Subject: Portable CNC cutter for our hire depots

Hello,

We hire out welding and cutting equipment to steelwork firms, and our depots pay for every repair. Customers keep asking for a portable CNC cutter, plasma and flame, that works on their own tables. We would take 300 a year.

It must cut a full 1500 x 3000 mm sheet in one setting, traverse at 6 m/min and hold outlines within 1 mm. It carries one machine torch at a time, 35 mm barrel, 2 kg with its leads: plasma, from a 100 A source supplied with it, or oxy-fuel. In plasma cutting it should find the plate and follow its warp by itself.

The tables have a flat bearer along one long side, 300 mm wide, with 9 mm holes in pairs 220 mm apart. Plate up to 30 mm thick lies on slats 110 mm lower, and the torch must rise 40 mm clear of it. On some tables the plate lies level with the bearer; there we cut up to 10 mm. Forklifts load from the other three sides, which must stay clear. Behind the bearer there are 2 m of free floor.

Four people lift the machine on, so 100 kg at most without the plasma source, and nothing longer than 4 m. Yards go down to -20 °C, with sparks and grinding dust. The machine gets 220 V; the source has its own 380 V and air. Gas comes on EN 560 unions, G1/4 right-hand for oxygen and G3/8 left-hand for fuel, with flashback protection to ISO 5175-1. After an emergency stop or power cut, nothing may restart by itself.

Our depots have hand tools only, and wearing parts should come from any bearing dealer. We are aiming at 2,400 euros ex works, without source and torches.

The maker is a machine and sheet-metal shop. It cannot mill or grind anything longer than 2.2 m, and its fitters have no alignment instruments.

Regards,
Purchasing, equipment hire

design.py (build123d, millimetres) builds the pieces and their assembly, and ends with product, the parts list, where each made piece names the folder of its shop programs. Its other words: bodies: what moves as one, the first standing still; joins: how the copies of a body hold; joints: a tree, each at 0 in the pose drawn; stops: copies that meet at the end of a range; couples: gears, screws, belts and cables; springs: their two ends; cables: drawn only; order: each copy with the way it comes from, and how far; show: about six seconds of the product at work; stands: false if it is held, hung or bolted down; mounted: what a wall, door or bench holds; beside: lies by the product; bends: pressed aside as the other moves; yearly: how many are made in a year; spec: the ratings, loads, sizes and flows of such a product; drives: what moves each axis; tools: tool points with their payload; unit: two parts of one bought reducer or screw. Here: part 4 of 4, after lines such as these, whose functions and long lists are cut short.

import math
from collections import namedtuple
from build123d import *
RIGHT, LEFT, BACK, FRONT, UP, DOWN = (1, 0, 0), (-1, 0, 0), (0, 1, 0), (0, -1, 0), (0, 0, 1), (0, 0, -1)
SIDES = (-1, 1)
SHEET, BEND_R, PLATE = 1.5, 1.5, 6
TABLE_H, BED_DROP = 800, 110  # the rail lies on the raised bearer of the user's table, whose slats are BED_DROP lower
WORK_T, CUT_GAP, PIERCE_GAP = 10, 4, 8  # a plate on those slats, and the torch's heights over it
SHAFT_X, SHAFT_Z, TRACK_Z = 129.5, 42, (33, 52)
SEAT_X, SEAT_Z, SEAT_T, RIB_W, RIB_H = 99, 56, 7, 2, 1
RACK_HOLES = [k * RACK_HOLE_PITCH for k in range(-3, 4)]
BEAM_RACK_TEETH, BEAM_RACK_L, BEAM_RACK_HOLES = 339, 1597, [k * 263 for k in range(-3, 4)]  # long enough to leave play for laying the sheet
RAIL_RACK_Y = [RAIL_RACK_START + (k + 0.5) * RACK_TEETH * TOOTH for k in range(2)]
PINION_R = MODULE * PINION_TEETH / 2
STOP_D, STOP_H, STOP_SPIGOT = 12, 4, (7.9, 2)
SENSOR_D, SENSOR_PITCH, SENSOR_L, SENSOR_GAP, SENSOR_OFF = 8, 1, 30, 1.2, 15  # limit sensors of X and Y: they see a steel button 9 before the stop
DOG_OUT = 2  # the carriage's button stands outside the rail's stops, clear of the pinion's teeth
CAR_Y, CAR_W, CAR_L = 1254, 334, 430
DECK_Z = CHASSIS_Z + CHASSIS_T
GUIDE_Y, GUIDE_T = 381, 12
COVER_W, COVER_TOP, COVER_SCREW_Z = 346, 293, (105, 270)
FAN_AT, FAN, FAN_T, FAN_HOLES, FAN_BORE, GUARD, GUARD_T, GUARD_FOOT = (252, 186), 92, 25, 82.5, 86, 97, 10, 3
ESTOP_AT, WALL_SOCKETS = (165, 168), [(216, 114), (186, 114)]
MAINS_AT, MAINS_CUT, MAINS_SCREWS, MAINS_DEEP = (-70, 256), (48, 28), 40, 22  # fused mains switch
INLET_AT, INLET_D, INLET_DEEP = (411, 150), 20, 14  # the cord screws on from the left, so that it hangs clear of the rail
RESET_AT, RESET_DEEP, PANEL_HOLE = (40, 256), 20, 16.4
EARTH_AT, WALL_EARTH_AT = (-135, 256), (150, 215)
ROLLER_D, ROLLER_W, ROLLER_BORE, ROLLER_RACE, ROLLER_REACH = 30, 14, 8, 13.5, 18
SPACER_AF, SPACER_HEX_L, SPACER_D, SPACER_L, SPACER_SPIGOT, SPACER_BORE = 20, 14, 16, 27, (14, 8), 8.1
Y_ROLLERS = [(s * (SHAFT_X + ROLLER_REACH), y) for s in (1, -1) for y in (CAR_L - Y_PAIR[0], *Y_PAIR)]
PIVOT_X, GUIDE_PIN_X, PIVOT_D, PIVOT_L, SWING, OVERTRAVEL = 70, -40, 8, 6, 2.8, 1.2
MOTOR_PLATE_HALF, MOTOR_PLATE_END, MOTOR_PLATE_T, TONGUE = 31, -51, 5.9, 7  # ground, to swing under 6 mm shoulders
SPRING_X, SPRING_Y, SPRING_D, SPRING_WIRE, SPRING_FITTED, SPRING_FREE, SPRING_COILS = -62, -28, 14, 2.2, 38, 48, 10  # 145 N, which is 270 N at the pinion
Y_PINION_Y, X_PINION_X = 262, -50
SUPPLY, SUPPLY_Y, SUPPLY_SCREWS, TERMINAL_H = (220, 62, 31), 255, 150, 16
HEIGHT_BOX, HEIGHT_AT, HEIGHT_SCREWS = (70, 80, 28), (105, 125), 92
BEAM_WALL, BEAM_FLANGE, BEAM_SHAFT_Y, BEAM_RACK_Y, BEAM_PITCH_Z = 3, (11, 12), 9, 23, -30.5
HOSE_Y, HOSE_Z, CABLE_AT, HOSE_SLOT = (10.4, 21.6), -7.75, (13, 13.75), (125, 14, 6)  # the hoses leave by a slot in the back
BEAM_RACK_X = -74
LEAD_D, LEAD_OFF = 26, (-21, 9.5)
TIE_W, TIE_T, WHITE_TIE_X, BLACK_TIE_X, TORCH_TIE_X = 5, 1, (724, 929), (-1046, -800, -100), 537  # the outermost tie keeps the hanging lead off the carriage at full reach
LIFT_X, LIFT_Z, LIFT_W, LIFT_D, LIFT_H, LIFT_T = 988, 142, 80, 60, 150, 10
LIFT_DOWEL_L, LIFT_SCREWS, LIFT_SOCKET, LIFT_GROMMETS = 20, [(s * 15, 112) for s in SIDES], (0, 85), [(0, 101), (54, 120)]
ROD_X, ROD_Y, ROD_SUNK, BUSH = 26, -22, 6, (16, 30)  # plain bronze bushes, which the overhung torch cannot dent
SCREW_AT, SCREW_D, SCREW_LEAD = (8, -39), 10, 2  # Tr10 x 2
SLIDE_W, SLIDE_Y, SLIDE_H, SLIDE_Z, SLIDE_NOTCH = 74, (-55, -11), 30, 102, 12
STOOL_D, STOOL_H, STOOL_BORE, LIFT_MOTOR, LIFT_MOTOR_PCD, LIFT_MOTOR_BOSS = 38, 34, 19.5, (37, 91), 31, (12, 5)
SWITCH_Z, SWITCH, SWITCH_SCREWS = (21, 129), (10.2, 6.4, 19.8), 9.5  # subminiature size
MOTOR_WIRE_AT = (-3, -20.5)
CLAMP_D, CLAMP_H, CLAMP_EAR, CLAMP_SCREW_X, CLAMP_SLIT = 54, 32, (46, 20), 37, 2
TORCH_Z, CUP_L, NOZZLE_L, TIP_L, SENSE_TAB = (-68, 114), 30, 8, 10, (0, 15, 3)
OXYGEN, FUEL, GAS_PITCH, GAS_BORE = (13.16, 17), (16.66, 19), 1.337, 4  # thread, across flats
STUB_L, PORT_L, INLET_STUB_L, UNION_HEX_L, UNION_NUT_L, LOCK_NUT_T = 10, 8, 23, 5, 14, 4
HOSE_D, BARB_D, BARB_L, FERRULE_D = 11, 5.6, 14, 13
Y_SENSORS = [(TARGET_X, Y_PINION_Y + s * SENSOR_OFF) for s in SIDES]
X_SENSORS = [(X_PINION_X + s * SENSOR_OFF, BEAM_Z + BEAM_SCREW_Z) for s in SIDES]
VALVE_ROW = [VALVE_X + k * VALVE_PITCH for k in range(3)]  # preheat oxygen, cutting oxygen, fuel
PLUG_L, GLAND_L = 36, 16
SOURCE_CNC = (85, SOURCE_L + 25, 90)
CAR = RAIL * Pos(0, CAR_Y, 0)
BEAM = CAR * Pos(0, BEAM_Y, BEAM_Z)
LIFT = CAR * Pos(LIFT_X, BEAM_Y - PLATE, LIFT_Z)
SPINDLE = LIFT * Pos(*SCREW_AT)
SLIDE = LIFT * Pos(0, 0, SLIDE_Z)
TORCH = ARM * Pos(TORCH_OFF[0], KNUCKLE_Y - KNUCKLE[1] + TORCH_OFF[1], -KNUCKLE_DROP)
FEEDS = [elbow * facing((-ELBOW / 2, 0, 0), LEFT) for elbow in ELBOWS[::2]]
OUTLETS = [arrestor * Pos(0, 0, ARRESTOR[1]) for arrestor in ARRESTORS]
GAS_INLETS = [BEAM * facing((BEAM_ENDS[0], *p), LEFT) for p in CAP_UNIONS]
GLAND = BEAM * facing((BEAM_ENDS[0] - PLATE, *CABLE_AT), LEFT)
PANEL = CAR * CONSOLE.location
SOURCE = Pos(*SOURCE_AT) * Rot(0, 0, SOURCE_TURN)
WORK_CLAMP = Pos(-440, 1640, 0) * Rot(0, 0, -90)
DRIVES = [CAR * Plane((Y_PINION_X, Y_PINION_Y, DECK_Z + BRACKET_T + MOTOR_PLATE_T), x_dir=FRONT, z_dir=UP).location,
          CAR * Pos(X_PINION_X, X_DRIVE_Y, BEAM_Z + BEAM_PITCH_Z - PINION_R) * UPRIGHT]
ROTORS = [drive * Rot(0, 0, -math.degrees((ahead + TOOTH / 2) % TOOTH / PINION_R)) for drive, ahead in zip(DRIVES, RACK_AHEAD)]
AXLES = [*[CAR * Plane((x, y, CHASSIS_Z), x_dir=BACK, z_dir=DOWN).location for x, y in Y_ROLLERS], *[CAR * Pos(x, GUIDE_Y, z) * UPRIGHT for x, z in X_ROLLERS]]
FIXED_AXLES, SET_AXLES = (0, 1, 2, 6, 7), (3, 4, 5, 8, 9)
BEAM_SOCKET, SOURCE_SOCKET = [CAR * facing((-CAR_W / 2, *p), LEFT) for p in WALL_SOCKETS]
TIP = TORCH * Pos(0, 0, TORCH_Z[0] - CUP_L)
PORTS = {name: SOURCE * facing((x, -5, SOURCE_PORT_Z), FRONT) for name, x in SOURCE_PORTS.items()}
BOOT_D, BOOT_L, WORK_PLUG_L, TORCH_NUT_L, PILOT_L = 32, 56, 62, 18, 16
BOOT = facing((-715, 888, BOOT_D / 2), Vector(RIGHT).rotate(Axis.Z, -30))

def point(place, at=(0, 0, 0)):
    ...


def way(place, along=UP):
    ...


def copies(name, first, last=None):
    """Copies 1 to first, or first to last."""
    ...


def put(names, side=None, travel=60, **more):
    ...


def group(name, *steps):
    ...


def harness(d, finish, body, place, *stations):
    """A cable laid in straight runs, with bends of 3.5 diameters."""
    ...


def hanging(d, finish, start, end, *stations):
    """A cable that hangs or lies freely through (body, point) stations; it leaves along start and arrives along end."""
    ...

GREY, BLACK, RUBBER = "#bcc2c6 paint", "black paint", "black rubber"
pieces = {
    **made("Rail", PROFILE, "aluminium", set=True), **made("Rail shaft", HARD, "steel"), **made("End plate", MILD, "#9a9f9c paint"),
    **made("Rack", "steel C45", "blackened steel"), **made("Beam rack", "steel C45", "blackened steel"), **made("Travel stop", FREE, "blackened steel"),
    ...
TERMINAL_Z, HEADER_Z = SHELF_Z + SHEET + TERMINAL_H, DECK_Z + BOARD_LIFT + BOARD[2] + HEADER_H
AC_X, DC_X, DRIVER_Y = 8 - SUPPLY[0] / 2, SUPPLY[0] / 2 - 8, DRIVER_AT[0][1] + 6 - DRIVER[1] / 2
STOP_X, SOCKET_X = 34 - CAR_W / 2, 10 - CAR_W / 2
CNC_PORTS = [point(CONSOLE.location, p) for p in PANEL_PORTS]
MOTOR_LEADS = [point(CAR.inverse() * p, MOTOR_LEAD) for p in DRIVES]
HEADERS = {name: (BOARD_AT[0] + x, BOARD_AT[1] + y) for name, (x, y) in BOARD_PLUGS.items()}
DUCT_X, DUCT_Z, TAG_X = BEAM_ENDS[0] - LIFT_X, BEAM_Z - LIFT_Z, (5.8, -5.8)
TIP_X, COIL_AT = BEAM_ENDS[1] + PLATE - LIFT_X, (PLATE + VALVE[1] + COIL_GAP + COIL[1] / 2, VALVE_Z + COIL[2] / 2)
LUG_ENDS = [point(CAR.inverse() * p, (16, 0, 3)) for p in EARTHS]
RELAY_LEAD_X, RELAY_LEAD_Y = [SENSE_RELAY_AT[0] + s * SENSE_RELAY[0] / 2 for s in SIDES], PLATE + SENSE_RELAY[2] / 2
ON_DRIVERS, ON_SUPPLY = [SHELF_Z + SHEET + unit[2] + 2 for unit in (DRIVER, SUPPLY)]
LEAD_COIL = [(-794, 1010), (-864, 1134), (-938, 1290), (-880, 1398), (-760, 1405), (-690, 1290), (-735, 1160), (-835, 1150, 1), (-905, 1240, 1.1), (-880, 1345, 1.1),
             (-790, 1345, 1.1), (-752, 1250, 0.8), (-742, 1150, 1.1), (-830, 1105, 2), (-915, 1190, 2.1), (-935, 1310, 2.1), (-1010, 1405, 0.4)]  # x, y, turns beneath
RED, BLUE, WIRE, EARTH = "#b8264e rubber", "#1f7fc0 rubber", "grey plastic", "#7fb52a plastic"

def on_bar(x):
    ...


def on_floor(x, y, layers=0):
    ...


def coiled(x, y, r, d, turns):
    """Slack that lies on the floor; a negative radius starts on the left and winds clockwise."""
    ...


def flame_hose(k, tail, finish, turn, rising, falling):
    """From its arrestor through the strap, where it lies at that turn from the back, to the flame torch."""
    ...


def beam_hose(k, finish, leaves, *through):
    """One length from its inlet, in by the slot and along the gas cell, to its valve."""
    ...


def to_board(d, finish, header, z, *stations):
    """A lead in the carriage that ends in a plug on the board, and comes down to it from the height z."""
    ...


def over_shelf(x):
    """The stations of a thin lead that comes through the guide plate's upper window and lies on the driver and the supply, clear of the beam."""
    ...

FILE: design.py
# Supply rails
#   220 V, 1.6 A: screw-locked inlet -> switch and fuse -> power supply.
#   Earth, unswitched: inlet -> rear cover -> guide plate -> power supply -> housing, each by its own screw.
#   24 V, 14.6 A from the power supply, by 2.5 mm2 to the relay board, which fuses every branch: controller 0.6 A (F1, 2 A), fan 0.1 A (F2, 2 A),
#   stop circuit and limit sensors 0.1 A (F3, 2 A).
#   24 V behind the stop switch and K5 (10 A): two drivers, 3 A each (F4, 7.5 A); height controller, lift motor, valves and K1 to K3, 2.3 A (F5, 3 A).
#   380 V three-phase and air go straight to the plasma source.
# Stop circuit
#   One pole of the stop switch breaks the drives' rail. The other drops K4 and K5, and K4 opens the controller's stop input, which ends the program
#   and clears its outputs. K4 holds itself, so after a stop or a power cut nothing runs until the reset button, and then the start key, is pressed.
# Loads and inputs
#   X and Y steppers, 3 A a phase: a 4.2 A driver and four cores each; step and direction come from the controller. No brakes, no encoders.
#   Four limit sensors, one for each end of X and Y, reach the controller through the board; it homes on them.
#   Lift motor, 0.8 A: the height controller's PWM bridge, which slows near the set height and reads both limit switches and the sense cap.
#   Sense relay, 0.03 A: the controller's find-plate output closes it. It is open whenever the arc starts or burns; the cap's wire is 10 kV silicone.
#   Valve coils, 0.2 A each: K1 (fuel and preheat), K2 (cutting oxygen). These and the lifter's cores go by one ten-core cable from socket 1,
#   through the beam's top cell, to socket 2 on the lifter.
#   Arc start: K3. Arc voltage, divided 50:1 in the source: height controller; its work side is the sense cap's return. Both go by the four-pin socket.
#   Arc, 100 A: source -> torch lead, which also carries the air and the pilot wire -> plate -> work clamp and lead -> source.
#   Gas: oxygen and fuel unions -> two unbroken hoses in the beam's bottom cell, which is open at both ends -> three valves -> three flashback
#   arrestors -> three hoses -> flame torch. The beam's hoses are fed in from the tip, and their inlet ferrules crimped behind the beam.
# Every lead from the housing is plugged or screwed on through the controller's opening. The controller and the rear cover have service loops.
cables = [
    harness(5, RUBBER, "carriage", CAR, (INLET_DEEP - COVER_W / 2, *INLET_AT), (MAINS_AT[0] - 10, *INLET_AT), (MAINS_AT[0] - 10, INLET_AT[0] + 4, MAINS_AT[1] - MAINS_CUT[1] / 2)),
    harness(5, RUBBER, "carriage", CAR, (MAINS_AT[0], CAR_L - MAINS_DEEP, 266), (MAINS_AT[0], 380, 266), (MAINS_AT[0], 350, 282), (10, 350, 282), (10, 300, 282),
            (AC_X - 4, SUPPLY_Y, 282), (AC_X - 4, SUPPLY_Y, TERMINAL_Z)),
    harness(2.5, EARTH, "carriage", CAR, *[(x, INLET_AT[0] + 4, INLET_AT[1] + 4) for x in (INLET_DEEP - COVER_W / 2, AC_X)], (AC_X, 421, EARTH_AT[1]), LUG_ENDS[1]),
    harness(2.5, EARTH, "carriage", CAR, LUG_ENDS[0], *[(x + 12, y, z) for (x, y, _), z in zip(2 * LUG_ENDS[:1] + 2 * LUG_ENDS[1:2], (EARTH_AT[1], 165, 165, EARTH_AT[1]))], LUG_ENDS[1]),
    harness(2.5, EARTH, "carriage", CAR, LUG_ENDS[0], *[(AC_X - 3, y, z) for y, z in ((398, ON_DRIVERS), (272, ON_DRIVERS), (272, TERMINAL_Z))]),
    harness(2.5, EARTH, "carriage", CAR, LUG_ENDS[2], *[(LUG_ENDS[2][0], 266, z) for z in (WALL_EARTH_AT[1], 270)], (AC_X, 266, 270), (AC_X, 266, TERMINAL_Z)),
    to_board(6, "red plastic", "supply", 140, (DC_X, 240, TERMINAL_Z), (DC_X, 240, 274), (-60, 240, 274), (-116, 213, 274), (-116, 213, 170)),
    *[to_board(4, "red plastic", "stop", z, (STOP_X, ESTOP_AT[0] - k, ESTOP_AT[1]), (-117, ESTOP_AT[0] - k, ESTOP_AT[1]), (-117, ESTOP_AT[0] - k, z)) for k, z in ((0, 132), (5, 126))],
    to_board(5, "red plastic", "drives", 160, (-85, DRIVER_Y, TERMINAL_Z), (-85, DRIVER_Y, 268), (-149, 324, 268), (-149, 324, 168), (-113, 324, 168), (-113, 255, 168)),
    harness(4, "red plastic", "carriage", CAR, (-77, DRIVER_Y, TERMINAL_Z), (-77, DRIVER_Y, 268), (0, 345, 268), (77, DRIVER_Y, 268), (77, DRIVER_Y, TERMINAL_Z)),
    to_board(3, "black plastic", "fan", 148, (-152, FAN_AT[0] - FAN / 2, 215), (-152, 192, 215), (-152, 192, 148), (-60, 192, 148)),
    to_board(3, WIRE, "reset", 160, (RESET_AT[0], CAR_L - RESET_DEEP, RESET_AT[1]), (RESET_AT[0], 398, RESET_AT[1]), *over_shelf(RESET_AT[0])),
    *[to_board(3, "black plastic", "limits", z, (x, y, SEAT_Z + STOP_H + SENSOR_GAP + SENSOR_L), (x, y, z), (x - 4, 205, z)) for (x, y), z in zip(Y_SENSORS, (120, 124))],
    *[to_board(3, "black plastic", "limits", 135, (x, GUIDE_Y + SENSOR_L, z), (x, 422, z), (lane, 422, 225), (lane, 410, ON_DRIVERS), *over_shelf(lane))
      for (x, z), lane in zip(X_SENSORS, (20, 24))],

    *[harness(4, WIRE, "carriage", CAR, port, (x, *port[1:]), (x, 20, 150), (x, 20, 118), (x, y, 118), (x, y, 276), (to, y, 276), (to, DRIVER_Y, 276), (to, DRIVER_Y, TERMINAL_Z))
      for port, x, y, to in ((CNC_PORTS[0], 152, 284, 30), (CNC_PORTS[1], 157, 276, -30))],
    harness(5, RUBBER, "carriage", CAR, (98, DRIVER_Y, TERMINAL_Z), (98, DRIVER_Y, 276), (146, DRIVER_Y, 276), (146, DRIVER_Y, MOTOR_LEADS[0][2]), (146, *MOTOR_LEADS[0][1:]), MOTOR_LEADS[0]),
    harness(5, RUBBER, "carriage", CAR, (-98, DRIVER_Y - 3, TERMINAL_Z), (-98, DRIVER_Y - 3, 276), (-152, DRIVER_Y - 3, 276), (-152, DRIVER_Y - 3, 182), (X_PINION_X, DRIVER_Y - 3, 182), (*MOTOR_LEADS[1][:2], 182), MOTOR_LEADS[1]),
    to_board(7, WIRE, "control", 131, CNC_PORTS[2], (143, *CNC_PORTS[2][1:]), (143, 12, 130), (-40, 12, 100), (-40, 64, 100), (124, 64, 131), (124, HEADERS["control"][1], 131)),
    to_board(6, WIRE, "height", 128, (HEIGHT_AT[0] - HEIGHT_BOX[0] / 2 - 6, 115, DECK_Z + 14), (40, 115, DECK_Z + 14), (40, HEADERS["height"][1], 128)),
    to_board(5, WIRE, "beam", 123, (SOCKET_X, *WALL_SOCKETS[0]), (-128, *WALL_SOCKETS[0]), (-128, 170, 123)),
    to_board(4, WIRE, "source", 130, (SOCKET_X, *WALL_SOCKETS[1]), (-138, *WALL_SOCKETS[1]), (-138, 130, 130)),

    beam_hose(0, BLUE, [(58, 30, HOSE_Z, (1, -1, 0))]),
    beam_hose(1, RED, [(70, 47, -1, (1, -0.2, -0.4)), (105, 31, HOSE_Z, (1, -0.6, 0))], ((62, 42, DUCT_Z + HOSE_Z), (1, 1, 0)), ((95, 62, DUCT_Z + HOSE_Z), RIGHT)),
    harness(7, RUBBER, "beam", LIFT, *[(x, PLATE + CABLE_AT[0], DUCT_Z + CABLE_AT[1]) for x in (DUCT_X - PLATE - GLAND_L, TIP_X + 27)],
            (TIP_X + 27, 70, LIFT_SOCKET[1]), (0, 70, LIFT_SOCKET[1]), (0, PLATE + PLUG_L, LIFT_SOCKET[1])),
    harness(3, RUBBER, "beam", LIFT, (0, -4, LIFT_SOCKET[1]), (0, -6, 100), (0, COIL_AT[0], 100), (VALVE_ROW[0] - 5, COIL_AT[0], 100), (VALVE_ROW[0] - 5, *COIL_AT)),
    *[harness(2.5, RUBBER, "beam", LIFT, (a + 5, *COIL_AT), *[(x, COIL_AT[0], COIL_AT[1] + 14) for x in (a + 5, b - 5)], (b - 5, *COIL_AT)) for a, b in zip(VALVE_ROW, VALVE_ROW[1:])],
    harness(2, RUBBER, "beam", LIFT, (2, -4, LIFT_SOCKET[1]), *[(x, y, 102.5) for x, y in ((0, -6), (0, RELAY_LEAD_Y), (RELAY_LEAD_X[0], RELAY_LEAD_Y))]),
    harness(2, RUBBER, "beam", LIFT, *[(x, y, LIFT_GROMMETS[1][1]) for x, y in ((RELAY_LEAD_X[1], RELAY_LEAD_Y), (LIFT_GROMMETS[1][0], RELAY_LEAD_Y), (LIFT_GROMMETS[1][0], -4))]),
    hanging(2, RUBBER, FRONT, DOWN, ("beam", point(LIFT, (LIFT_GROMMETS[1][0], -4, LIFT_GROMMETS[1][1]))), ("beam", point(LIFT, (56, -40, 70)), DOWN), ("beam", point(LIFT, (54, -60, -20)), (-0.2, -1, 0)),
            ("torch slide", point(TORCH, (34, 52, 90)), (-0.5, -1, 0)), ("torch slide", point(TORCH, (14, 28, CLAMP_H)))),
    harness(2, RUBBER, "torch slide", TORCH, (14, 28, CLAMP_H), (14, 28, -CLAMP_H / 2 - 3), (0, 19, -CLAMP_H - 6), (0, 19, TORCH_Z[0] - 14), (*SENSE_TAB[:2], TORCH_Z[0] - CUP_L + SENSE_TAB[2])),
    *[harness(1.2, "red plastic", "beam", LIFT, (x / 2, -4, LIFT_SOCKET[1] + s * 2), (x / 2, -13.2, LIFT_SOCKET[1] + s * 2), (x, -13.2, z - s * 18), (x, -13.2, z - s * 8.3)) for s, x, z in zip(SIDES, TAG_X, SWITCH_Z)],
    *[harness(1.2, "black plastic", "beam", LIFT, (0.8 * x, -4, LIFT_SOCKET[1]), (0.8 * x, -19, LIFT_SOCKET[1]), (x, -19, z), (x, -14.4, z)) for x, z in zip(TAG_X, SWITCH_Z)],
    harness(2.5, RUBBER, "beam", LIFT, (MOTOR_WIRE_AT[0], -4, LIFT_SOCKET[1]), (*MOTOR_WIRE_AT, LIFT_SOCKET[1]), (*MOTOR_WIRE_AT, 281), (-3, -39, 281), (-3, -39, LIFT_H + STOOL_H + LIFT_MOTOR[1] - 3)),
    flame_hose(2, 0, RED, 30, [(1102, 1628, 1180), (1095, 1622, 1285), (1040, 1615, 1326)], [(675, 1620, 1286)]),
    flame_hose(0, 1, BLUE, -90, [(1069, 1600, 1190), (1073, 1600, 1262), (1010, 1600, 1299)], [(773, 1606, 1274), (685, 1612, 1262)]),
    flame_hose(1, 2, BLUE, 150, [(1089, 1600, 1200), (1083, 1600, 1284), (1010, 1600, 1317)], [(763, 1606, 1290), (680, 1628, 1260)]),

    hanging(7, RUBBER, LEFT, RIGHT, ("carriage", point(BEAM_SOCKET, (0, 0, PLUG_L))), ("carriage", (-252, 1474, 880)), ("carriage", (-287, 1482, 700), (-0.1, 0.05, -1)),
            ("carriage", (-306, 1500, 490), (-0.2, 0.15, -1)), ("beam", (-820, 1588, 204), (-1, 0.03, 0.27)), ("beam", (-1120, 1600, 385), (-0.4, 0, 1)), ("beam", (-1152, 1604, 640)),
            ("beam", (-1164, 1605, 950), UP), ("beam", point(GLAND, (0, 0, GLAND_L)))),
    hanging(7, RUBBER, LEFT, way(SOURCE, FRONT), ("carriage", point(SOURCE_SOCKET, (0, 0, PLUG_L))), ("carriage", (-256, 1441, 878)), ("carriage", (-283, 1452, 680), (-0.06, 0.06, -1)),
            ("rail", (-375, 1550, 140), (-0.2, 0.3, -1)), *coiled(-460, 1825, 100, 7, 2.5), ("rail", (-500, 1670, 65)), ("rail", point(SOURCE, SOURCE_CNC))),  # slack for all of Y
    hanging(LEAD_D, RUBBER, way(BOOT, DOWN), DOWN, ("rail", point(BOOT)), *[on_floor(*p) for p in LEAD_COIL],
            ("rail", (-1090, 1505, 70)), ("rail", (-1120, 1550, 225)), ("beam", (-1144, 1574, 700)), ("beam", (-1144, 1574, 1145), UP), on_bar(BLACK_TIE_X[0]), ("beam", (-920, 1592, 1256)),
            *[on_bar(x) for x in (*BLACK_TIE_X[1:], TORCH_TIE_X, *WHITE_TIE_X)], ("beam", (1065, 1548, 1238)), ("beam", (1085, 1475, 1165)), ("torch slide", point(TORCH, (0, 0, TORCH_Z[1])))),
    hanging(8, RED, way(BOOT), way(PORTS["torch"], DOWN), ("rail", point(BOOT, (0, 0, BOOT_L))), ("rail", point(PORTS["torch"], (0, 0, TORCH_NUT_L)))),
    hanging(3, "#a8935a plastic", way(BOOT), way(PORTS["pilot"], DOWN), ("rail", point(BOOT, (0, 0, BOOT_L))),
            *[("rail", p) for p in ((-642, 876, 6), (-612, 925, 4), (-572, 925, 6), (-542, 892, 42))], ("rail", point(PORTS["pilot"], (0, 0, PILOT_L)))),
    hanging(9, RUBBER, way(PORTS["work"]), way(WORK_CLAMP, RIGHT), ("rail", point(PORTS["work"], (0, 0, WORK_PLUG_L))), ("rail", (-478, 818, 30), (-1, 0, -0.8)),
            ("rail", (-510, 865, 6), BACK), ("rail", (-490, 960, 6)), ("rail", (-550, 1410, 6)), *coiled(-565, 1570, -70, 9, 3),
            ("rail", (-585, 1665, 20)), ("rail", (-485, 1695, 8)), ("rail", point(WORK_CLAMP, (0, 0, 8)))),  # slack to reach the plate
]

AXES = ("Y", "X")
TRACKS = ["Rail shaft-1"] * 3 + ["Rail shaft-2"] * 3 + ["Beam shaft-1"] * 2 + ["Beam shaft-2"] * 2
Y_RANGE = [round(y + s * (RACK_HOLES[-1] - math.sqrt(STOP_D ** 2 - DOG_OUT ** 2)) - CAR_Y - Y_PINION_Y, 2) for s, y in zip(SIDES, RAIL_RACK_Y)]
X_RANGE = [X_PINION_X - BEAM_RACK_X + s * (BEAM_RACK_HOLES[-1] - STOP_D) for s in SIDES]  # 1536 between the sensors; at the stops, lifter and post leave a finger 25 mm
Z_RANGE = [LIFT_T - SLIDE_Z, LIFT_H - LIFT_T - SLIDE_H - SLIDE_Z]  # the switches stop the motor some 4 mm short of each end
Z_TOUCH = TABLE_H - BED_DROP + WORK_T - point(TIP, (0, 0, -TIP_L))[2]  # between its switches the torch goes from 2 under the slats to 90 over them
CONSOLE_UNIT = ["Controller-1", "Screen-1", "Number keys-1", "Function keys-1", "Jog keys-1", "Soft keys-1", "Start key-1", *copies("Red key", 2)]
SOURCE_UNIT = ["Source case-1", "Source front-1", "Source back-1", *copies("Source handle", 2), *copies("Source foot", 4), "Source dial-1", "Pilot terminal-1", "Torch union-1", "Work plug-1"]
TORCH_UNIT = ["Plasma torch-1", "Shield cup-1", "Nozzle-1", "Sense cap-1"]


def all_of(counts):
    return [copy for name, count in counts.items() for copy in copies(name, count)]


bodies = {
    "rail": ["Rail-1"],
    "carriage": [*CONSOLE_UNIT, *copies("Travel stop", 5, 6), *all_of({
        "Chassis": 1, "Guide plate": 1, "Dowel": 2, "Guide plate screw": 4, "Dog screw": 2, "Roller spacer": 5, "Eccentric spacer": 5, "Roller race": 10,
        "Roller bolt": 10, "Roller washer": 10, "Roller nut": 10, "Skirt": 2, "Skirt screw": 4, "Drive bracket": 2, "Bracket screw": 4, "Shoulder screw": 6,
        "Release cam": 2, "Cam screw": 2, "Skirt nut": 4, "Limit sensor": 4, "Sensor nut": 4, "Controller nut": 4, "Source socket": 1, "Source plug": 1,
        "Mesh spring": 2, "Pillar": 4, "Pillar screw": 4, "Shelf": 1, "Shelf screw": 4, "Power supply": 1, "Supply screw": 2, "Stepper driver": 2,
        "Driver screw": 4, "Clinch nut": 8, "Relay board": 1, "Board spacer": 6, "Board screw": 6, "Height controller": 1, "Height controller screw": 2,
        "Hood": 1, "Left wall": 1, "Right wall": 1, "Housing screw": 6, "Controller screw": 4, "Fan": 1, "Fan guard": 1, "Fan screw": 4, "Fan nut": 4,
        "Stop switch": 1, "Stop mushroom": 1, "Stop switch nut": 1, "Socket": 1, "Socket nut": 3, "Plug": 1, "Heat shield": 1, "Shield spacer": 4,
        "Shield screw": 4, "Rear cover": 1, "Rear cover screw": 4, "Mains inlet": 1, "Mains inlet nut": 1, "Mains switch": 1, "Mains screw": 2, "Mains nut": 2,
        "Reset button": 1, "Earth lug": 3, "Earth screw": 3, "Earth nut": 2})],
    "beam": ["Beam-1", "Beam rack-1", "Socket-2", "Plug-2", *copies("Rack screw", 13, 17), *[c for name in ("Travel stop", "Stop screw") for c in copies(name, 3, 4)], *all_of({
        "Beam shaft": 2, "Inlet cap": 1, "Tip cap": 1, "Beam cap screw": 4, "Cable gland": 1, "Post foot": 2, "Hose post": 2, "Hose bar": 1, "Hose bar screw": 2,
        "Flame torch": 1, "Torch tie": 1, "White tie": 2, "Black tie": len(BLACK_TIE_X), "Hose strap": 1, "Mounting plate": 1, "Lifter washer": 2, "Lifter bolt": 2, "Lifter screw": 2,
        "Lifter base": 1, "Lifter foot": 1, "Lifter top": 1, "Lifter end screw": 4, "Lifter cover": 1, "Lifter cover screw": 4, "Guide rod": 2,
        "Top bearing outer": 1, "Low bearing outer": 1, "Motor stool": 1, "Lift motor": 1, "Lift motor screw": 4, "Limit switch": 2, "Switch lever": 2,
        "Switch screw": 4, "Lifter dowel": 2, "Gas valve": 3, "Valve screw": 6, "Valve coil": 3, "Coil nut": 3, "Grommet": 2, "Edge grommet": 1, "Slot grommet": 1,
        "Sense relay": 1, "Sense relay screw": 2,
        "Oxygen inlet": 1, "Oxygen lock nut": 1, "Oxygen tee": 1, "Oxygen elbow": 1, "Oxygen arrestor": 2, "Oxygen hose end": 3,
        "Fuel inlet": 1, "Fuel lock nut": 1, "Fuel elbow": 1, "Fuel arrestor": 1, "Fuel hose end": 2, "Large ferrule": 10})],
    "torch slide": [*all_of({"Slide": 1, "Linear bush": 2, "Lead nut": 1, "Lead nut screw": 2, "Drawbar": 1, "Drawbar screw": 2, "Torch arm": 1, "Arm screw": 1,
                             "Knuckle": 1, "Knuckle screw": 1, "Swivel screw": 1, "Torch clamp": 1, "Pinch screw": 1}), *TORCH_UNIT],
    "Z screw": all_of({"Lead screw": 1, "Coupling": 1, "Coupling screw": 2, "Lift motor shaft": 1, "Top bearing inner": 1, "Low bearing inner": 1}),
    **{f"{a} motor": [f"Motor plate-{k}", f"Gearmotor-{k}", *copies("Gearmotor screw", 4 * k - 3, 4 * k)] for k, a in enumerate(AXES, 1)},
    **{f"{a} pinion": [f"{name}-{k}" for name in ("Gearmotor shaft", "Shaft key", "Pinion", "Pinion screw")] for k, a in enumerate(AXES, 1)},
    **{f"roller {k}": [f"Roller-{k}"] for k in range(1, len(AXLES) + 1)},
}


def drive_steps(k):
    drive, rotor = DRIVES[k - 1], ROTORS[k - 1]
    return [group(f"motor {k}", put(f"Motor plate-{k}"), put([f"Gearmotor-{k}", f"Gearmotor shaft-{k}"], way(drive)),
                  put(copies("Gearmotor screw", 4 * k - 3, 4 * k), way(drive, DOWN)), put(f"Shaft key-{k}", way(rotor, RIGHT), 100),
                  put(f"Pinion-{k}", way(drive, DOWN)), put(f"Pinion screw-{k}", way(rotor, FRONT))),
            group(f"drive {k}", put(f"Drive bracket-{k}"), put(f"Mesh spring-{k}", way(drive, BACK)), put(f"@motor {k}", way(drive, BACK), 80),
                  put(copies("Shoulder screw", 3 * k - 2, 3 * k), way(drive), 140), put(f"Release cam-{k}", way(drive), 140), put(f"Cam screw-{k}", way(drive), 140)),
            put(f"@drive {k}", UP, 260)]


def roller_steps(k):
    axle = AXLES[k]
    name = f"Roller spacer-{FIXED_AXLES.index(k) + 1}" if k in FIXED_AXLES else f"Eccentric spacer-{SET_AXLES.index(k) + 1}"
    return [put(name, way(axle), 80), put([f"Roller race-{k + 1}", f"Roller-{k + 1}"], way(axle)), put(f"Roller bolt-{k + 1}", way(axle), 90),
            put(f"Roller washer-{k + 1}", way(axle, DOWN)), put(f"Roller nut-{k + 1}", way(axle, DOWN))]


def valve_steps(k, below, above):
    return group(f"valve {k}", put(f"Gas valve-{k}"), put(below, DOWN), put(above, UP), put(f"Valve coil-{k}", BACK), put(f"Coil nut-{k}", BACK))


TAILS = ["Oxygen inlet-1", "Fuel inlet-1", "Oxygen hose end-1", "Fuel hose end-1", "Oxygen hose end-2", "Oxygen hose end-3", "Fuel hose end-2", *["Flame torch-1"] * 3]
TAIL_WAYS = [RIGHT, RIGHT, *[way(p) for p in FEEDS + OUTLETS]]
order = [
    *[group(f"tail {k}", put(tail), put(f"Large ferrule-{k}", side)) for k, (tail, side) in enumerate(zip(TAILS, TAIL_WAYS), 1)],
    put("Rail-1"), put("Rail shaft-1", RIGHT), put("Rail shaft-2", LEFT), put(copies("Table bolt", 2), FRONT, 550), put(copies("Table bolt", 3, 4), BACK, 550),
    put("Rack-1", UP), put("Rack-2", UP), put(copies("Rack screw", 12), UP), put(copies("Travel stop", 7, 8), UP), put(copies("Dog screw", 3, 4), UP),
    group("beam", put("Beam-1"), put("Beam shaft-1", DOWN), put("Beam shaft-2", UP), put("Beam rack-1", BACK), put(copies("Rack screw", 13, 17), BACK)),
    group("beam guide", put("Guide plate-1"), *[step for k in range(6, 10) for step in roller_steps(k)], put("Travel stop-6", FRONT), put("Dog screw-2", FRONT, 80),
          put(copies("Limit sensor", 3, 4), BACK), put(copies("Sensor nut", 3, 4), BACK),
          put("Earth lug-1", BACK), put("Earth screw-1", BACK), put("@beam", RIGHT, 1340), put(copies("Travel stop", 3, 4), BACK), put(copies("Stop screw", 3, 4), BACK)),
    group("shelf", put("Shelf-1"), put(copies("Clinch nut", 4), DOWN), put("Power supply-1", UP), put(copies("Supply screw", 2), DOWN),
          put(copies("Stepper driver", 2), UP), put(copies("Driver screw", 4), UP)),
    group("carriage", put("Chassis-1"), put(copies("Dowel", 2), UP), *[step for k in range(6) for step in roller_steps(k)], put("Travel stop-5", DOWN), put("Dog screw-1", DOWN, 80),
          put(copies("Limit sensor", 2), UP), put(copies("Sensor nut", 2), UP),
          *drive_steps(2), put(copies("Bracket screw", 3, 4), DOWN, 80), put("@beam guide", UP, 200), put(copies("Guide plate screw", 4), DOWN, 80),
          put(copies("Board spacer", 6), UP, 220), put("Relay board-1", UP, 220), put(copies("Board screw", 6), UP, 220),
          put("Height controller-1", UP, 220), put(copies("Height controller screw", 2), UP, 220),
          put(copies("Pillar", 4), UP, 220), put(copies("Pillar screw", 4), DOWN, 80)),
    put("@carriage", FRONT, 1750),  # the eccentrics are set now, while their hexagons and nuts lie open
    *[step for k, side in ((1, LEFT), (2, RIGHT)) for step in (group(f"skirt {k}", put(f"Skirt-{k}"), put(copies("Skirt nut", 2 * k - 1, 2 * k), DOWN)), put(f"@skirt {k}", side))],
    put(copies("Skirt screw", 4), UP, 220), *drive_steps(1), put(copies("Bracket screw", 2), UP, 220), put("@shelf", UP, 100), put(copies("Shelf screw", 4), UP, 100),
    put(copies("Travel stop", 2), UP), put(copies("Stop screw", 2), UP),
    put("End plate-1", FRONT), put(copies("End plate screw", 4), FRONT), put("End plate-2", BACK), put(copies("End plate screw", 5, 8), BACK),
    put("Slot grommet-1", BACK), group("inlet cap", put("Inlet cap-1"), put("Cable gland-1", LEFT)),
    put("@inlet cap", LEFT), put(copies("Beam cap screw", 2), LEFT), put("Tip cap-1", RIGHT), put(copies("Beam cap screw", 3, 4), RIGHT), put("Edge grommet-1", RIGHT),
    group("right wall", put("Right wall-1"), put(copies("Clinch nut", 5, 8), LEFT)), group("hood", put("Hood-1"), put(copies("Controller nut", 4), way(PANEL, DOWN), 30)),
    group("shell", put("@hood"), put("Left wall-1", LEFT), put("@right wall", RIGHT)),
    group("housing", put("@shell"), put("Fan-1", RIGHT, 20), put("Fan guard-1", LEFT), put(copies("Fan screw", 4), LEFT), put(copies("Fan nut", 4), RIGHT, 15),
          put(["Stop switch-1", "Stop mushroom-1"], LEFT), put("Stop switch nut-1", RIGHT, 40), put(["Socket-1", "Source socket-1"], LEFT), put(copies("Socket nut", 2), RIGHT, 20)),
    {"put": ["@housing"], "path": [[0, -100, 0], [0, 0, 300]]}, put(copies("Housing screw", 3), LEFT), put(copies("Housing screw", 4, 6), RIGHT),
    put("Earth screw-3", RIGHT), put("Earth lug-3", LEFT, 20), put("Earth nut-2", LEFT, 20), put(CONSOLE_UNIT, way(PANEL), 150), put(copies("Controller screw", 4), way(PANEL)),
    put(copies("Shield spacer", 4), RIGHT), put("Heat shield-1", RIGHT), put(copies("Shield screw", 4), RIGHT),
    group("rear cover", put("Rear cover-1"), put("Mains inlet-1", LEFT), put("Mains inlet nut-1", RIGHT, 30), put("Reset button-1", BACK), put("Socket nut-3", FRONT),
          put("Mains switch-1", BACK), put(copies("Mains screw", 2), BACK), put(copies("Mains nut", 2), FRONT),
          put("Earth screw-2", BACK), put("Earth lug-2", FRONT), put("Earth nut-1", FRONT)),
    put("@rear cover", BACK, 80), put(copies("Rear cover screw", 2), LEFT), put(copies("Rear cover screw", 3, 4), RIGHT),
    group("slide", put("Slide-1"), put(copies("Linear bush", 2), UP)),  # pressed in on a sizing mandrel, which keeps their bores
    group("lifter foot", put("Lifter foot-1"), put(["Low bearing inner-1", "Low bearing outer-1"], UP)),
    group("lifter base", put("Lifter base-1"), *[put([f"Limit switch-{k}", f"Switch lever-{k}"], FRONT) for k in (1, 2)], put(copies("Switch screw", 4), FRONT)),
    valve_steps(1, "Oxygen tee-1", "Oxygen arrestor-1"), valve_steps(2, "Oxygen elbow-1", "Oxygen arrestor-2"), valve_steps(3, "Fuel elbow-1", "Fuel arrestor-1"),
    group("oxygen valves", put("@valve 2"), put("@valve 1", LEFT)),
    group("mounting plate", put("Mounting plate-1"), put(copies("Lifter dowel", 2), FRONT), put(copies("Grommet", 2), FRONT), put("Socket-2", BACK),
          put("Sense relay-1", BACK), put(copies("Sense relay screw", 2), BACK),
          put("@oxygen valves", BACK), put("@valve 3", RIGHT), put(copies("Valve screw", 6), FRONT)),
    group("lifter", put("Lifter top-1"), put(["Top bearing inner-1", "Top bearing outer-1"], UP), put(["Lead screw-1", "Lead nut-1"], DOWN),
          put("Coupling-1", UP), put("Coupling screw-1", BACK), put("Motor stool-1", UP), put(["Lift motor-1", "Lift motor shaft-1"], UP),
          put(copies("Lift motor screw", 4), DOWN, 200), put("Coupling screw-2", BACK), put("@slide", DOWN, 150),
          put(copies("Guide rod", 2), DOWN, 160), put(copies("Lead nut screw", 2), DOWN, 150),  # the rods place the slide before the nut is screwed tight
          put("@lifter base", BACK), put(copies("Lifter end screw", 3, 4), UP, 160), put("@lifter foot", DOWN, 160), put(copies("Lifter end screw", 2), DOWN),
          put("Drawbar-1", FRONT), put(copies("Drawbar screw", 2), FRONT),
          put("Lifter cover-1", FRONT, 80), put(copies("Lifter cover screw", 2), LEFT), put(copies("Lifter cover screw", 3, 4), RIGHT),
          put("Torch arm-1", FRONT), put("Arm screw-1", BACK, 80), put("@mounting plate", BACK), put(copies("Lifter screw", 2), BACK)),
    put("@lifter", FRONT, 100), put(copies("Lifter washer", 2), BACK), put(copies("Lifter bolt", 2), BACK, 80),
    *[put(f"@tail {k}", side, 15 if k == 3 else 40) for k, side in enumerate(TAIL_WAYS, 1)], put(["Oxygen lock nut-1", "Fuel lock nut-1"], LEFT),
    group("holder", put("Knuckle-1"), put("Torch clamp-1", FRONT), put("Swivel screw-1", BACK)),
    put("@holder", FRONT), put("Knuckle screw-1", UP), put(TORCH_UNIT, UP, 200), put("Pinch screw-1", FRONT),
    *[step for k in (1, 2) for step in (group(f"post {k}", put(f"Post foot-{k}"), put(f"Hose post-{k}", UP)), put(f"@post {k}", UP))],
    put("Hose bar-1", UP), put(copies("Hose bar screw", 2), UP), put("Flame torch-1", UP), put(copies("Large ferrule", 8, 10), RIGHT),
    put(["Torch tie-1", *copies("White tie", 2), *copies("Black tie", len(BLACK_TIE_X)), "Hose strap-1"], in_place="tied"),
    put(["Plug-1", "Source plug-1"], LEFT), put("Plug-2", BACK), put(SOURCE_UNIT, LEFT, 800), put(["Work clamp-1", "Lead boot-1"], UP, 100),
]

product = {
    "name": "Portable CNC plasma and flame cutter 1500 x 3000",
    "yearly": 300,
    "pieces": pieces,
    "bodies": bodies,
    "joins": [
        *[[c, "Rail-1", "crimp"] for c in copies("Rail shaft", 2)], *[[c, "Beam-1", "crimp"] for c in copies("Beam shaft", 2)],
        *[[c, "Chassis-1", "press"] for c in copies("Dowel", 2)], *[[c, "Slide-1", "press"] for c in copies("Linear bush", 2)],
        *[[c, "Shelf-1", "press"] for c in copies("Clinch nut", 4)], *[[c, "Right wall-1", "press"] for c in copies("Clinch nut", 5, 8)],
        *[[c, "Hood-1", "press"] for c in copies("Controller nut", 4)], *[[f"Skirt nut-{k}", f"Skirt-{(k + 1) // 2}", "press"] for k in range(1, 5)],
        *[[c, "Mounting plate-1", "press"] for c in copies("Lifter dowel", 2)],
        ["Left wall-1", "Hood-1", "weld"], ["Right wall-1", "Hood-1", "weld"],  # TIG corner seams, ground flush
        ["Low bearing outer-1", "Lifter foot-1", "press"], *[[f"Hose post-{k}", f"Post foot-{k}", "press"] for k in (1, 2)],
        *[[c, "Mounting plate-1", "snap"] for c in copies("Grommet", 2)], ["Edge grommet-1", "Tip cap-1", "press"], ["Slot grommet-1", "Beam-1", "glue"],
        *[[c, tail, "crimp"] for c, tail in zip(copies("Large ferrule", len(TAILS)), TAILS)],
        ["Plasma torch-1", "Torch clamp-1", "clamp"], ["Torch tie-1", "Flame torch-1", "tie"],
        *[[c, "Hose bar-1", "tie"] for c in ("Torch tie-1", *copies("White tie", 2), *copies("Black tie", len(BLACK_TIE_X)))],
    ],
    "joints": [
        {"name": "Y", "type": "slide", "on": "rail", "moves": "carriage", "at": point(CAR, (0, CAR_L / 2, SHAFT_Z)), "axis": BACK, "range": Y_RANGE},
        {"name": "X", "type": "slide", "on": "carriage", "moves": "beam", "at": point(BEAM, (0, BEAM_SHAFT_Y, 0)), "axis": RIGHT, "range": X_RANGE},
        {"name": "Z", "type": "slide", "on": "beam", "moves": "torch slide", "at": point(SLIDE, (0, ROD_Y, SLIDE_H / 2)), "axis": UP, "range": Z_RANGE},
        {"name": "Z screw", "type": "hinge", "on": "beam", "moves": "Z screw", "at": point(SPINDLE, (0, 0, LIFT_H)), "axis": UP},
        *[{"name": f"{a} mesh", "type": "hinge", "on": "carriage", "moves": f"{a} motor", "at": point(p, (PIVOT_X, 0, -MOTOR_PLATE_T / 2)), "axis": way(p), "range": [0, SWING]} for a, p in zip(AXES, DRIVES)],
        *[{"name": f"{a} pinion", "type": "hinge", "on": f"{a} motor", "moves": f"{a} pinion", "at": point(p), "axis": way(p)} for a, p in zip(AXES, DRIVES)],
        *[{"name": f"roller {k}", "type": "hinge", "on": "carriage", "moves": f"roller {k}", "at": point(p, (0, 0, SPACER_L + ROLLER_W / 2)), "axis": way(p)} for k, p in enumerate(AXLES, 1)],
    ],
    "stops": [
        *[{"joint": "Y", "at": end, "between": ["Travel stop-5", stop]} for end, stop in zip(Y_RANGE, ("Travel stop-1", "Travel stop-2"))],
        *[{"joint": "X", "at": end, "between": [stop, "Travel stop-6"]} for end, stop in zip(X_RANGE, ("Travel stop-4", "Travel stop-3"))],
        *[{"joint": "Z", "at": end, "between": ["Slide-1", stop]} for end, stop in zip(Z_RANGE, ("Lifter foot-1", "Lifter top-1"))],
        *[{"joint": f"{a} mesh", "at": 0, "between": [f"Pinion-{k}", rack]} for k, (a, rack) in enumerate(zip(AXES, ("Rack-1", "Beam rack-1")), 1)],
    ],
    "couples": [
        {"follows": "Y pinion", "drive": "Y", "ratio": -math.degrees(1 / PINION_R), "between": ["Pinion-1", "Rack-1"]},  # Rack-2 takes over past the middle
        {"follows": "X pinion", "drive": "X", "ratio": -math.degrees(1 / PINION_R), "between": ["Pinion-2", "Beam rack-1"]},
        {"follows": "Z screw", "drive": "Z", "ratio": -360 / SCREW_LEAD, "between": ["Lead screw-1", "Lead nut-1"], "unit": True},
        *[{"follows": f"roller {k}", "drive": "Y" if k <= len(Y_ROLLERS) else "X", "friction": True, "between": [f"Roller-{k}", track]} for k, track in enumerate(TRACKS, 1)],
    ],
    "drives": [
        *[{"joint": a, "by": [f"Gearmotor-{k}", f"Gearmotor shaft-{k}"], "rated": 250, "peak": 350, "speed": 100, "brake": False} for k, a in enumerate(AXES, 1)],
        {"joint": "Z", "by": ["Lift motor-1", "Lift motor shaft-1"], "rated": 140, "peak": 280, "speed": 32, "brake": False},
    ],
    "tools": [{"on": "Sense cap-1", "at": point(TIP, (0, 0, -TIP_L)), "payload_kg": 2}],
    "springs": [{"copy": f"Mesh spring-{k}", "from": ["carriage", point(p, (SPRING_X, SPRING_Y, -MOTOR_PLATE_T / 2))],
                 "to": [f"{a} motor", point(p, (SPRING_X, SPRING_Y + SPRING_FITTED, -MOTOR_PLATE_T / 2))]} for k, (a, p) in enumerate(zip(AXES, DRIVES), 1)],
    "bends": [[lever, "Slide-1"] for lever in copies("Switch lever", 2)],  # the levers swing on hinges inside the switches
    "cables": cables,
    "order": order,
    "show": [
        {"move": {"X": -300, "Y": 100}, "seconds": 1}, {"move": {"Z": Z_TOUCH}, "seconds": 0.6},
        {"move": {"Z": Z_TOUCH + PIERCE_GAP}, "seconds": 0.3}, {"move": {"Z": Z_TOUCH + CUT_GAP}, "seconds": 0.2},
        {"move": {"X": 300}, "seconds": 1, "steady": True}, {"move": {"Y": -500}, "seconds": 1, "steady": True},
        {"move": {"X": -300}, "seconds": 1, "steady": True}, {"move": {"Y": 100}, "seconds": 1, "steady": True},
        {"move": {"Z": 0}, "seconds": 0.5}, {"move": {"X": 0, "Y": 0}, "seconds": 0.8},
    ],
    "stands": False,
    "mounted": ["Rail-1", *copies("Table bolt", 4)],
    "beside": SOURCE_UNIT,
    "spec": {"grams": 87000, "volts": 220, "watts": 300,
             "flows": [{"of": gas, "bar": bar, "bore": GAS_BORE, "in": point(p, (0, 0, INLET_STUB_L - 1)), "out": point(p, (0, 0, 4 - UNION_HEX_L - BARB_L))}
                       for (gas, bar), p in zip((("oxygen", 12), ("propane", 1.5)), GAS_INLETS)]},  # as far as the hoses, which lead on to the bought valves
}
